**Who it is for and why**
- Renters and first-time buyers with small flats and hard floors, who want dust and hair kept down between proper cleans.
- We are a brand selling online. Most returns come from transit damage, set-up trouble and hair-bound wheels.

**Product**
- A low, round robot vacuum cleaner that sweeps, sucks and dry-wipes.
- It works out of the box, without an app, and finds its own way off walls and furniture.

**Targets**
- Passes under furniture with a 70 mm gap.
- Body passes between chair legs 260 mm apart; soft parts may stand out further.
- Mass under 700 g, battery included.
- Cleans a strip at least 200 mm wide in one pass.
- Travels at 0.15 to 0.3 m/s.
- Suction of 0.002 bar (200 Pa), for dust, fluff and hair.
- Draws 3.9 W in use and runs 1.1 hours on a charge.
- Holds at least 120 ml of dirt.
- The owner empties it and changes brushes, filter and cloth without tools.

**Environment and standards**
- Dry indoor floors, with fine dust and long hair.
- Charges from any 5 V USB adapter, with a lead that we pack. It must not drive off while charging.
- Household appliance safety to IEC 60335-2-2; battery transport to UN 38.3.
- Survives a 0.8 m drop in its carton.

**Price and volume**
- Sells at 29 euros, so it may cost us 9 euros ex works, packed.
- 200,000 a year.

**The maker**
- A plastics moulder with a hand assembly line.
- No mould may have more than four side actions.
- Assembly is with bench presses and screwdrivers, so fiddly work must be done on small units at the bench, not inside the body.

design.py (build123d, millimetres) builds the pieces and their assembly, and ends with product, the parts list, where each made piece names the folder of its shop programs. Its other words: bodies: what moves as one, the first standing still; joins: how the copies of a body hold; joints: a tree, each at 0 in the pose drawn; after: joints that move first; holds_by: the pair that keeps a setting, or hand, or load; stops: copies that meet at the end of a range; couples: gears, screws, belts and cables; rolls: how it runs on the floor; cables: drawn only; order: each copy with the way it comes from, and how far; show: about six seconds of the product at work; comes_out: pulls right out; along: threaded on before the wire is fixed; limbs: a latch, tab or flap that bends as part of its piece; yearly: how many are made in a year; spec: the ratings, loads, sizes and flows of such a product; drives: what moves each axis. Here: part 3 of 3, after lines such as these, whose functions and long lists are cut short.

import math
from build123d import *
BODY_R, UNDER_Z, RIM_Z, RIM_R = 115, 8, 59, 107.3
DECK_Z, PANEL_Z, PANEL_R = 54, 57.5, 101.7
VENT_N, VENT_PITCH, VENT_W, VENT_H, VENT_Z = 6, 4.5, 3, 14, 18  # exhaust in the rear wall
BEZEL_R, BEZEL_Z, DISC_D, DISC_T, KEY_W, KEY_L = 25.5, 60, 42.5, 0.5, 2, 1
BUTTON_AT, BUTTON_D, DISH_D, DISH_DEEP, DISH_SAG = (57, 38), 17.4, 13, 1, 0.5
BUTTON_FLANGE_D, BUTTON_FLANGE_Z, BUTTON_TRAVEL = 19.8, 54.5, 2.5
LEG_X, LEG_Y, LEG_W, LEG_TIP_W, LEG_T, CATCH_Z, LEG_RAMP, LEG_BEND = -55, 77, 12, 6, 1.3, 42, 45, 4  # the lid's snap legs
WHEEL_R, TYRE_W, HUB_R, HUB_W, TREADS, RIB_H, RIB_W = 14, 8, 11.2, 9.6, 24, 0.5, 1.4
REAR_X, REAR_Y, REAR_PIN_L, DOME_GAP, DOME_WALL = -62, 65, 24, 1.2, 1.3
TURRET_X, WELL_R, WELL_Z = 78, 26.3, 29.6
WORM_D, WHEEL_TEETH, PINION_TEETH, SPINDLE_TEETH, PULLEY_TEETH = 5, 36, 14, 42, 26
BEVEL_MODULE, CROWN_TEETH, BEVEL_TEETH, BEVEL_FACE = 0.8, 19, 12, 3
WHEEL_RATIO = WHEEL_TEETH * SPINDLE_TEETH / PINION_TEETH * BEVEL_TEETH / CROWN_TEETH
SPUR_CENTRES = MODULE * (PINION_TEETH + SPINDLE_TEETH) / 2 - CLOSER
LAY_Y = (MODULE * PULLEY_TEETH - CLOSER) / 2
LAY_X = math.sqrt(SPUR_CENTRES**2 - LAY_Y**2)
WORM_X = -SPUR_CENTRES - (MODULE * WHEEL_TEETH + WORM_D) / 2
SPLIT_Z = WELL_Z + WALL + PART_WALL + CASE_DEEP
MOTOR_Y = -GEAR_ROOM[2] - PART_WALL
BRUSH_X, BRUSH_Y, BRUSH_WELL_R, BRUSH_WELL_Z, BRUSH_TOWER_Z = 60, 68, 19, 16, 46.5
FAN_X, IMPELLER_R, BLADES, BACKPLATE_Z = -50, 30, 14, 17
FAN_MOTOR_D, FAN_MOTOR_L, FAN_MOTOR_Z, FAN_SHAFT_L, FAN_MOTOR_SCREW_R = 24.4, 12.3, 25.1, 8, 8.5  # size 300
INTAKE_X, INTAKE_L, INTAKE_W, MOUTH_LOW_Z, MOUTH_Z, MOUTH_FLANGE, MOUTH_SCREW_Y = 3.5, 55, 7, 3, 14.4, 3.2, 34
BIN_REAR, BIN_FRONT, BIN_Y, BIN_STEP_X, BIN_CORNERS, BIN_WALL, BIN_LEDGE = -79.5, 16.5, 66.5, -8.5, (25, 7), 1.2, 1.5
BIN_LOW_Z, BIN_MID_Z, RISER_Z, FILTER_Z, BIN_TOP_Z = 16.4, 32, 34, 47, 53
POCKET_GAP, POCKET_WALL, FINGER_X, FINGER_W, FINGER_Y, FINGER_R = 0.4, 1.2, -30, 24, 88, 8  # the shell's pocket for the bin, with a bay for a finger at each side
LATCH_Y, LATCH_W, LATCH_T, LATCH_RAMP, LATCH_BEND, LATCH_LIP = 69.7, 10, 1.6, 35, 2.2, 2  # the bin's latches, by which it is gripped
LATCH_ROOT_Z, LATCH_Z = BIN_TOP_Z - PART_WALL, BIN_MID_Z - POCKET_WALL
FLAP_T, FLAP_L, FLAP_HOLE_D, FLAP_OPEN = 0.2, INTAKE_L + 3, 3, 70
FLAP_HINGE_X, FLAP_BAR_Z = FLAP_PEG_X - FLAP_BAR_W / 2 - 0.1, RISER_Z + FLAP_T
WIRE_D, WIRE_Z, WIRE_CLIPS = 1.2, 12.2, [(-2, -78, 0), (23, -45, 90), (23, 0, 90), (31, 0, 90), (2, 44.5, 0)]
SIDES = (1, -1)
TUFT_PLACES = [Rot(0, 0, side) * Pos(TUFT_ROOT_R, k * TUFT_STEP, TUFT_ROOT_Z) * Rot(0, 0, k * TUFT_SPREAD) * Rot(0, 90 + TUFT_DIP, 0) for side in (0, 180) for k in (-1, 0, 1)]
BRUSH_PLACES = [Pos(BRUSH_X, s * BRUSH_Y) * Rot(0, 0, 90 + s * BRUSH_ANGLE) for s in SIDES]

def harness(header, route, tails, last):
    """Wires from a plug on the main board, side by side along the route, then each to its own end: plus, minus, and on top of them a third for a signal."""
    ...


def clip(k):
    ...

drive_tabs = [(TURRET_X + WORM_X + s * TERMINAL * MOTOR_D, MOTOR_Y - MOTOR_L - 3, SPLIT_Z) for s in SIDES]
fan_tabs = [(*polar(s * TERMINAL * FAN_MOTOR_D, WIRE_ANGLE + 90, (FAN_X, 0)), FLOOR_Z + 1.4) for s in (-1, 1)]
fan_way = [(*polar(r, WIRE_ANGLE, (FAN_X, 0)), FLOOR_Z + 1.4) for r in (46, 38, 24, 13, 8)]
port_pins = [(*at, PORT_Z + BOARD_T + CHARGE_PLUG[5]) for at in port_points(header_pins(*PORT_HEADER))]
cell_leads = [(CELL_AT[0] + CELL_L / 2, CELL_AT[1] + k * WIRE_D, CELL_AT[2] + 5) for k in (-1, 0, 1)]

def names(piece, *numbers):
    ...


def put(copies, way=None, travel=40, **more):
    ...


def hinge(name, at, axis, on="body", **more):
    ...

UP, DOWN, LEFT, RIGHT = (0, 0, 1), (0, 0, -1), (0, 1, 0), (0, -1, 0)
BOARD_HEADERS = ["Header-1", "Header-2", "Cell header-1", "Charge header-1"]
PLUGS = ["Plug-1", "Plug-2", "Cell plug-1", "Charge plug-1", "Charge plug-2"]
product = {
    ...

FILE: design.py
    "joints": [  # shafts run in greased bores of the mouldings
        hinge("turret", (TURRET_X, 0, WELL_Z), UP),
        hinge("axle", (TURRET_X, 0, WHEEL_R), LEFT, "turret"),
        hinge("left wheel", (REAR_X, REAR_Y, WHEEL_R), LEFT),
        hinge("right wheel", (REAR_X, -REAR_Y, WHEEL_R), LEFT),
        hinge("drive rotor", (TURRET_X + WORM_X, MOTOR_Y, SPLIT_Z), LEFT),
        hinge("worm gear", (TURRET_X - SPUR_CENTRES, 0, SPLIT_Z), UP),
        hinge("spindle", (TURRET_X, 0, SPLIT_Z), UP),
        hinge("lay shaft", (TURRET_X + LAY_X, -LAY_Y, SPLIT_Z), UP),
        hinge("idler", (TURRET_X + LAY_X, LAY_Y, SPLIT_Z), UP),
        hinge("left brush", (BRUSH_X, BRUSH_Y, BRUSH_WELL_Z), UP),
        hinge("right brush", (BRUSH_X, -BRUSH_Y, BRUSH_WELL_Z), UP),
        hinge("fan", (FAN_X, 0, FAN_MOTOR_Z), UP),
        {"name": "button", "type": "slide", "on": "body", "moves": "button", "at": [*BUTTON_AT, PANEL_Z], "axis": DOWN, "range": [0, BUTTON_TRAVEL], "holds_by": ["Switch stem-1", "Switch-1"]},
        # Shut, lid and bin each hold by two barbs of their own, which cam out under a pull; once out, they are in the hand
        {"name": "lid", "type": "slide", "on": "body", "moves": "lid", "at": [LEG_X, 0, PANEL_Z], "axis": UP, "range": [0, 110], "comes_out": True, "holds_by": "hand",
         "after": {"left leg": LEG_BEND, "right leg": LEG_BEND}},
        {"name": "bin", "type": "slide", "on": "body", "moves": "bin", "at": [FINGER_X, 0, BIN_TOP_Z], "axis": UP, "range": [0, 60], "comes_out": True, "holds_by": "hand",
         "after": {"lid": 110, "left latch": LATCH_BEND, "right latch": LATCH_BEND}},
    ],
    "limbs": [
        *[{"name": f"{side} leg", "of": "Lid-1", "box": [[LEG_X - LEG_W, s * LEG_Y - 3, CATCH_Z - 4], [LEG_X + LEG_W, s * LEG_Y + 3, DECK_Z - 0.2]],
           "at": [LEG_X, s * (LEG_Y - LEG_T / 2), DECK_Z], "axis": [-s, 0, 0], "range": [0, LEG_BEND]} for side, s in zip(("left", "right"), SIDES)],
        *[{"name": f"{side} latch", "of": "Bin-1", "box": [[FINGER_X - LATCH_W, s * LATCH_Y - 2.5, LATCH_Z - 4], [FINGER_X + LATCH_W, s * LATCH_Y + 2.5, LATCH_ROOT_Z - 0.2]],
           "at": [FINGER_X, s * (LATCH_Y - LATCH_T / 2), LATCH_ROOT_Z], "axis": [-s, 0, 0], "range": [0, LATCH_BEND]} for side, s in zip(("left", "right"), SIDES)],
        {"name": "flap", "of": "Flap-1", "box": [[BIN_STEP_X, -INTAKE_L, -1], [FLAP_HINGE_X, INTAKE_L, 1]], "at": [FLAP_HINGE_X, 0, FLAP_BAR_Z], "axis": LEFT, "range": [0, FLAP_OPEN]},
    ],
    "stops": [{"joint": "button", "at": 0, "between": ["Button-1", "Front panel-1"]}, {"joint": "button", "at": BUTTON_TRAVEL, "between": ["Button-1", "Switch-1"]}],
    "couples": [
        {"follows": "worm gear", "drive": "drive rotor", "ratio": 1 / WHEEL_TEETH, "between": ["Worm gear-1", "Worm-1"]},
        {"follows": "spindle", "drive": "worm gear", "ratio": -PINION_TEETH / SPINDLE_TEETH, "between": ["Spindle gear-1", "Worm gear-1"]},
        # The axle follows the spindle's turn less the turret's; only the spindle's share is given
        {"follows": "axle", "drive": "spindle", "ratio": -CROWN_TEETH / BEVEL_TEETH, "between": ["Axle bevel-1", "Crown bevel-1"]},
        {"follows": "lay shaft", "drive": "spindle", "ratio": -SPINDLE_TEETH / PINION_TEETH, "between": ["Lay pinion-1", "Spindle gear-1"]},
        {"follows": "idler", "drive": "lay shaft", "ratio": -1, "between": ["Gear pulley-1", "Gear pulley-2"]},
        {"follows": "left brush", "drive": "idler", "between": ["Brush pulley-1", "Gear pulley-1"], "belt": "Belt-1"},
        {"follows": "right brush", "drive": "lay shaft", "between": ["Brush pulley-2", "Gear pulley-2"], "belt": "Belt-2"},
    ],
    "rolls": {"along": [1, 0, 0], "wheels": [["axle", "Tyre-1"], ["axle", "Tyre-2"], ["left wheel", "Tyre-3"], ["right wheel", "Tyre-4"]], "driven_by": "axle"},
    # One motor turns the axle at 147 rpm (0.21 m/s) and each brush at 139 rpm. The turret has no motor of its own: both its wheels are fast
    # one tyre skids, and the spindle's torque swings the turret round at 54 rpm until the way is free.
    "drives": [
        {"joint": "drive rotor", "by": ["Drive motor-1", "Drive motor shaft-1"], "rated": 0.0007, "peak": 0.0037, "speed": 6 * 10000},
        {"joint": "fan", "by": ["Fan motor-1", "Fan motor shaft-1"], "rated": 0.0008, "peak": 0.004, "speed": 6 * 9500},
    ],
    # The protection circuit and the charger's thermistor lie on the cell, inside its wrapping.
    # Charge rail: socket, 5 V 0.5 A; over the charge plugs to the TP4056. While a plug is in the socket, its break contact is open, and a transistor holds both motors' gates low.
    # The plug's grip stops outside the notch, so the USB lead in the box has the long 3.5 x 1.35 plug, with a barrel of 11
    # Drive motor (0.5 A, 1.7 A stalled) on plug 1 and fan motor (0.55 A, 1.4 A stalled) on plug 2: each has its own AO3400A, shunt and 0.75 A resettable fuse.
    # A press of the button has the controller ramp up the drive (0.3 s), then the fan (1.5 s). It stops both at a second press, when either draws over 1 A for 1 s,
    # when the cell falls to 3.1 V and when the charger is plugged in; only a new press starts them again. There is no brake, encoder or drop sensor.
    "cables": [
        *harness("drive", [(27.5, 26.5, 36.5), (29, 18, 28), (31, 9, 15), clip(3), (31, -20, WIRE_Z + 1), (34, -42, 22)],
                 [[(46, -54, 34), (x, y - 6, z), (x, y, z)] if k == 0 else [(38, -51, 33), (x - 1, y - 6, z - 1), (x, y, z)] for k, (x, y, z) in enumerate(drive_tabs)], LEFT),
        *harness("charge", [(23.5, 36, 39), (21.5, 29, 37), (21, 21, 27), (22.5, 11, 14), clip(2), clip(1), (20, -68, WIRE_Z), (8, -78, WIRE_Z), clip(0), (-8, -78.5, 14), (-11, -86, 26)],
                 [[(x + 3.5, y + 2.5, z + 5), (x, y, z)] for x, y, z in port_pins], DOWN),
        *harness("fan", [(23, 47.6, 35.5), (19.4, 47.4, 31), (19.4, 46.5, 16), (12, 44.5, WIRE_Z), clip(4), (-7, 44, WIRE_Z), *fan_way], [[tab] for tab in fan_tabs], (-1, -1, 0)),
        *harness("cell", [(37.5, 61, 38.5), (40, 70, 35)], [[(x + 7 + k, y - 2, z + 2), (x, y, z)] for k, (x, y, z) in enumerate(cell_leads)], (-1, 0, 0)),
    ],
    "order": [
        put("Chassis-1"),

        {"group": "gearbox", "steps": [
            put("Gearbox case-1"), put("Gear pin-1", UP),
            {"group": "spindle", "steps": [put("Spindle-1"), put("Spindle gear-1", UP, 15)]}, put("@spindle", UP),
            {"group": "lay shaft", "steps": [put("Lay shaft-2"), put("Lay pinion-1", DOWN, 15)]}, put("@lay shaft", UP),
            put("Lay shaft-1", UP),
            put("Worm gear-1", UP),
            {"group": "drive motor", "steps": [put(["Drive motor-1", "Drive motor shaft-1"]), put("Worm-1", LEFT, 15)]}, put("@drive motor", UP),
            put("Gearbox cover-1", UP), put(names("Screw", 16, 17), UP), put("Gear pulley-2", UP), put("Gear pulley-1", UP)]},
        put("@gearbox", UP), put(names("Screw", 1, 2, 3), UP),
        put("Turret-1", DOWN), put("Crown bevel-1", DOWN),
        {"group": "axle", "steps": [
            put("Axle-1"), put("Axle bevel-1", LEFT, 25),
            *[step for n, way in ((1, RIGHT), (2, LEFT)) for step in (
                {"group": f"driven wheel {n}", "steps": [put(f"Driven hub-{n}"), put(f"Tyre-{n}", way, 15)]}, put(f"@driven wheel {n}", way, 20))]]},
        put("@axle", DOWN), put("Axle cap-1", DOWN), put(names("Screw", 4, 5), DOWN),
        *[step for n in (1, 2) for step in (
            {"group": f"rear wheel {n}", "steps": [put(f"Free hub-{n}"), put(f"Tyre-{n + 2}", LEFT, 15), put(f"Wheel pin-{n}", LEFT, 30)]}, put(f"@rear wheel {n}", DOWN))],
        {"group": "fan motor", "steps": [put("Motor holder-1"), put(["Fan motor-1", "Fan motor shaft-1"], DOWN), put(names("Motor screw", 1, 2), UP), put("Impeller-1", UP)]},
        put("@fan motor", UP), put(names("Screw", 6, 7), DOWN), put("Fan cover-1", UP), put(names("Screw", 8, 9, 10, 11), UP), put("Eye gasket-1", UP),
        put("Scraper lip-1", UP), put("Clamp strip-1", UP), put("Intake mouth-1", UP), put(names("Screw", *range(18, 23)), UP), put("Mouth gasket-1", UP),
        {"group": "main board", "steps": [put("Main board-1"), put(["Switch-1", "Switch stem-1"], UP), put(BOARD_HEADERS, UP)]},
        put("@main board", UP), put(names("Screw", 12, 13), UP),
        {"group": "socket board", "steps": [put("Socket board-1"), put("Socket-1", DOWN), put("Charge header-2", UP)]},
        put("@socket board", UP), put(names("Screw", 14, 15), UP), put("Cell-1", UP), put(PLUGS, UP), put("Button-1", UP),
        put(names("Brush shaft", 1, 2), DOWN, 50), put(names("Brush pulley", 1, 2), UP), put(names("Belt", 1, 2), in_place="opened"),  # endless, stretched on by 5%
        {"group": "top", "steps": [put("Shell-1"), put("Front panel-1", UP), put("Bezel-1", UP), put("Disc-1", UP)]},
        put("@top", UP, 60), put(names("Case screw", *range(1, 7)), DOWN, 50),
        {"group": "bin", "steps": [
            put("Bin-1"), put("Flap-1", UP), put("Flap bar-1", UP),
            {"group": "filter", "steps": [put("Filter grid-1"), put("Filter cloth-1", DOWN)]}, put("@filter", UP), put("Bin lid-1", UP)]},
        put("@bin", UP, 60), put("Lid-1", UP),
        *[step for n in (1, 2) for step in (
            {"group": f"brush {n}", "steps": [put(f"Brush hub-{n}"), *[
                put(f"Tuft-{6 * n - 5 + k}", (BRUSH_PLACES[n - 1] * hole).z_axis.direction, 10) for k, hole in enumerate(TUFT_PLACES)]]}, put(f"@brush {n}", DOWN))],
        put(names("Hook pad", 1, 2), DOWN), put("Mop-1", DOWN),
    ],
    "show": [
        {"move": {"button": BUTTON_TRAVEL}, "seconds": 0.3}, {"move": {"button": 0}, "seconds": 0.2},
        {"move": {"drive rotor": 3 * 360 * WHEEL_RATIO, "fan": 7200}, "seconds": 3.3, "steady": True},
        {"move": {"turret": 360, "fan": 9360}, "seconds": 1, "steady": True},
        {"move": {"button": BUTTON_TRAVEL}, "seconds": 0.2}, {"move": {"button": 0}, "seconds": 0.2},
        {"move": {"left leg": LEG_BEND, "right leg": LEG_BEND}, "seconds": 0.1}, {"move": {"lid": 110}, "seconds": 0.6},
        {"move": {"left latch": LATCH_BEND, "right latch": LATCH_BEND}, "seconds": 0.1}, {"move": {"bin": 60}, "seconds": 0.6},
    ],
    "spec": {
        "size": [2 * BODY_R, 2 * BODY_R, BEZEL_Z], "grams": 500,  # the mass is an estimate
        "volts": 3.7, "watts": 3.9, "run_hours": 1.1,
        "flows": [  # from the floor slot to the filter cloth, and from its clean side through the fan to the exhaust
            {"of": "air", "bar": 0.002, "in": [INTAKE_X, 0, MOUTH_LOW_Z + 1], "out": [FINGER_X, BIN_Y / 2, FILTER_Z - 2], "open": {"flap": FLAP_OPEN}},
            {"of": "air", "bar": 0.002, "in": [FINGER_X, BIN_Y / 2, BIN_TOP_Z - 2], "out": [1 - BODY_R, VENT_PITCH / 2, VENT_Z]},
        ],
    },
}
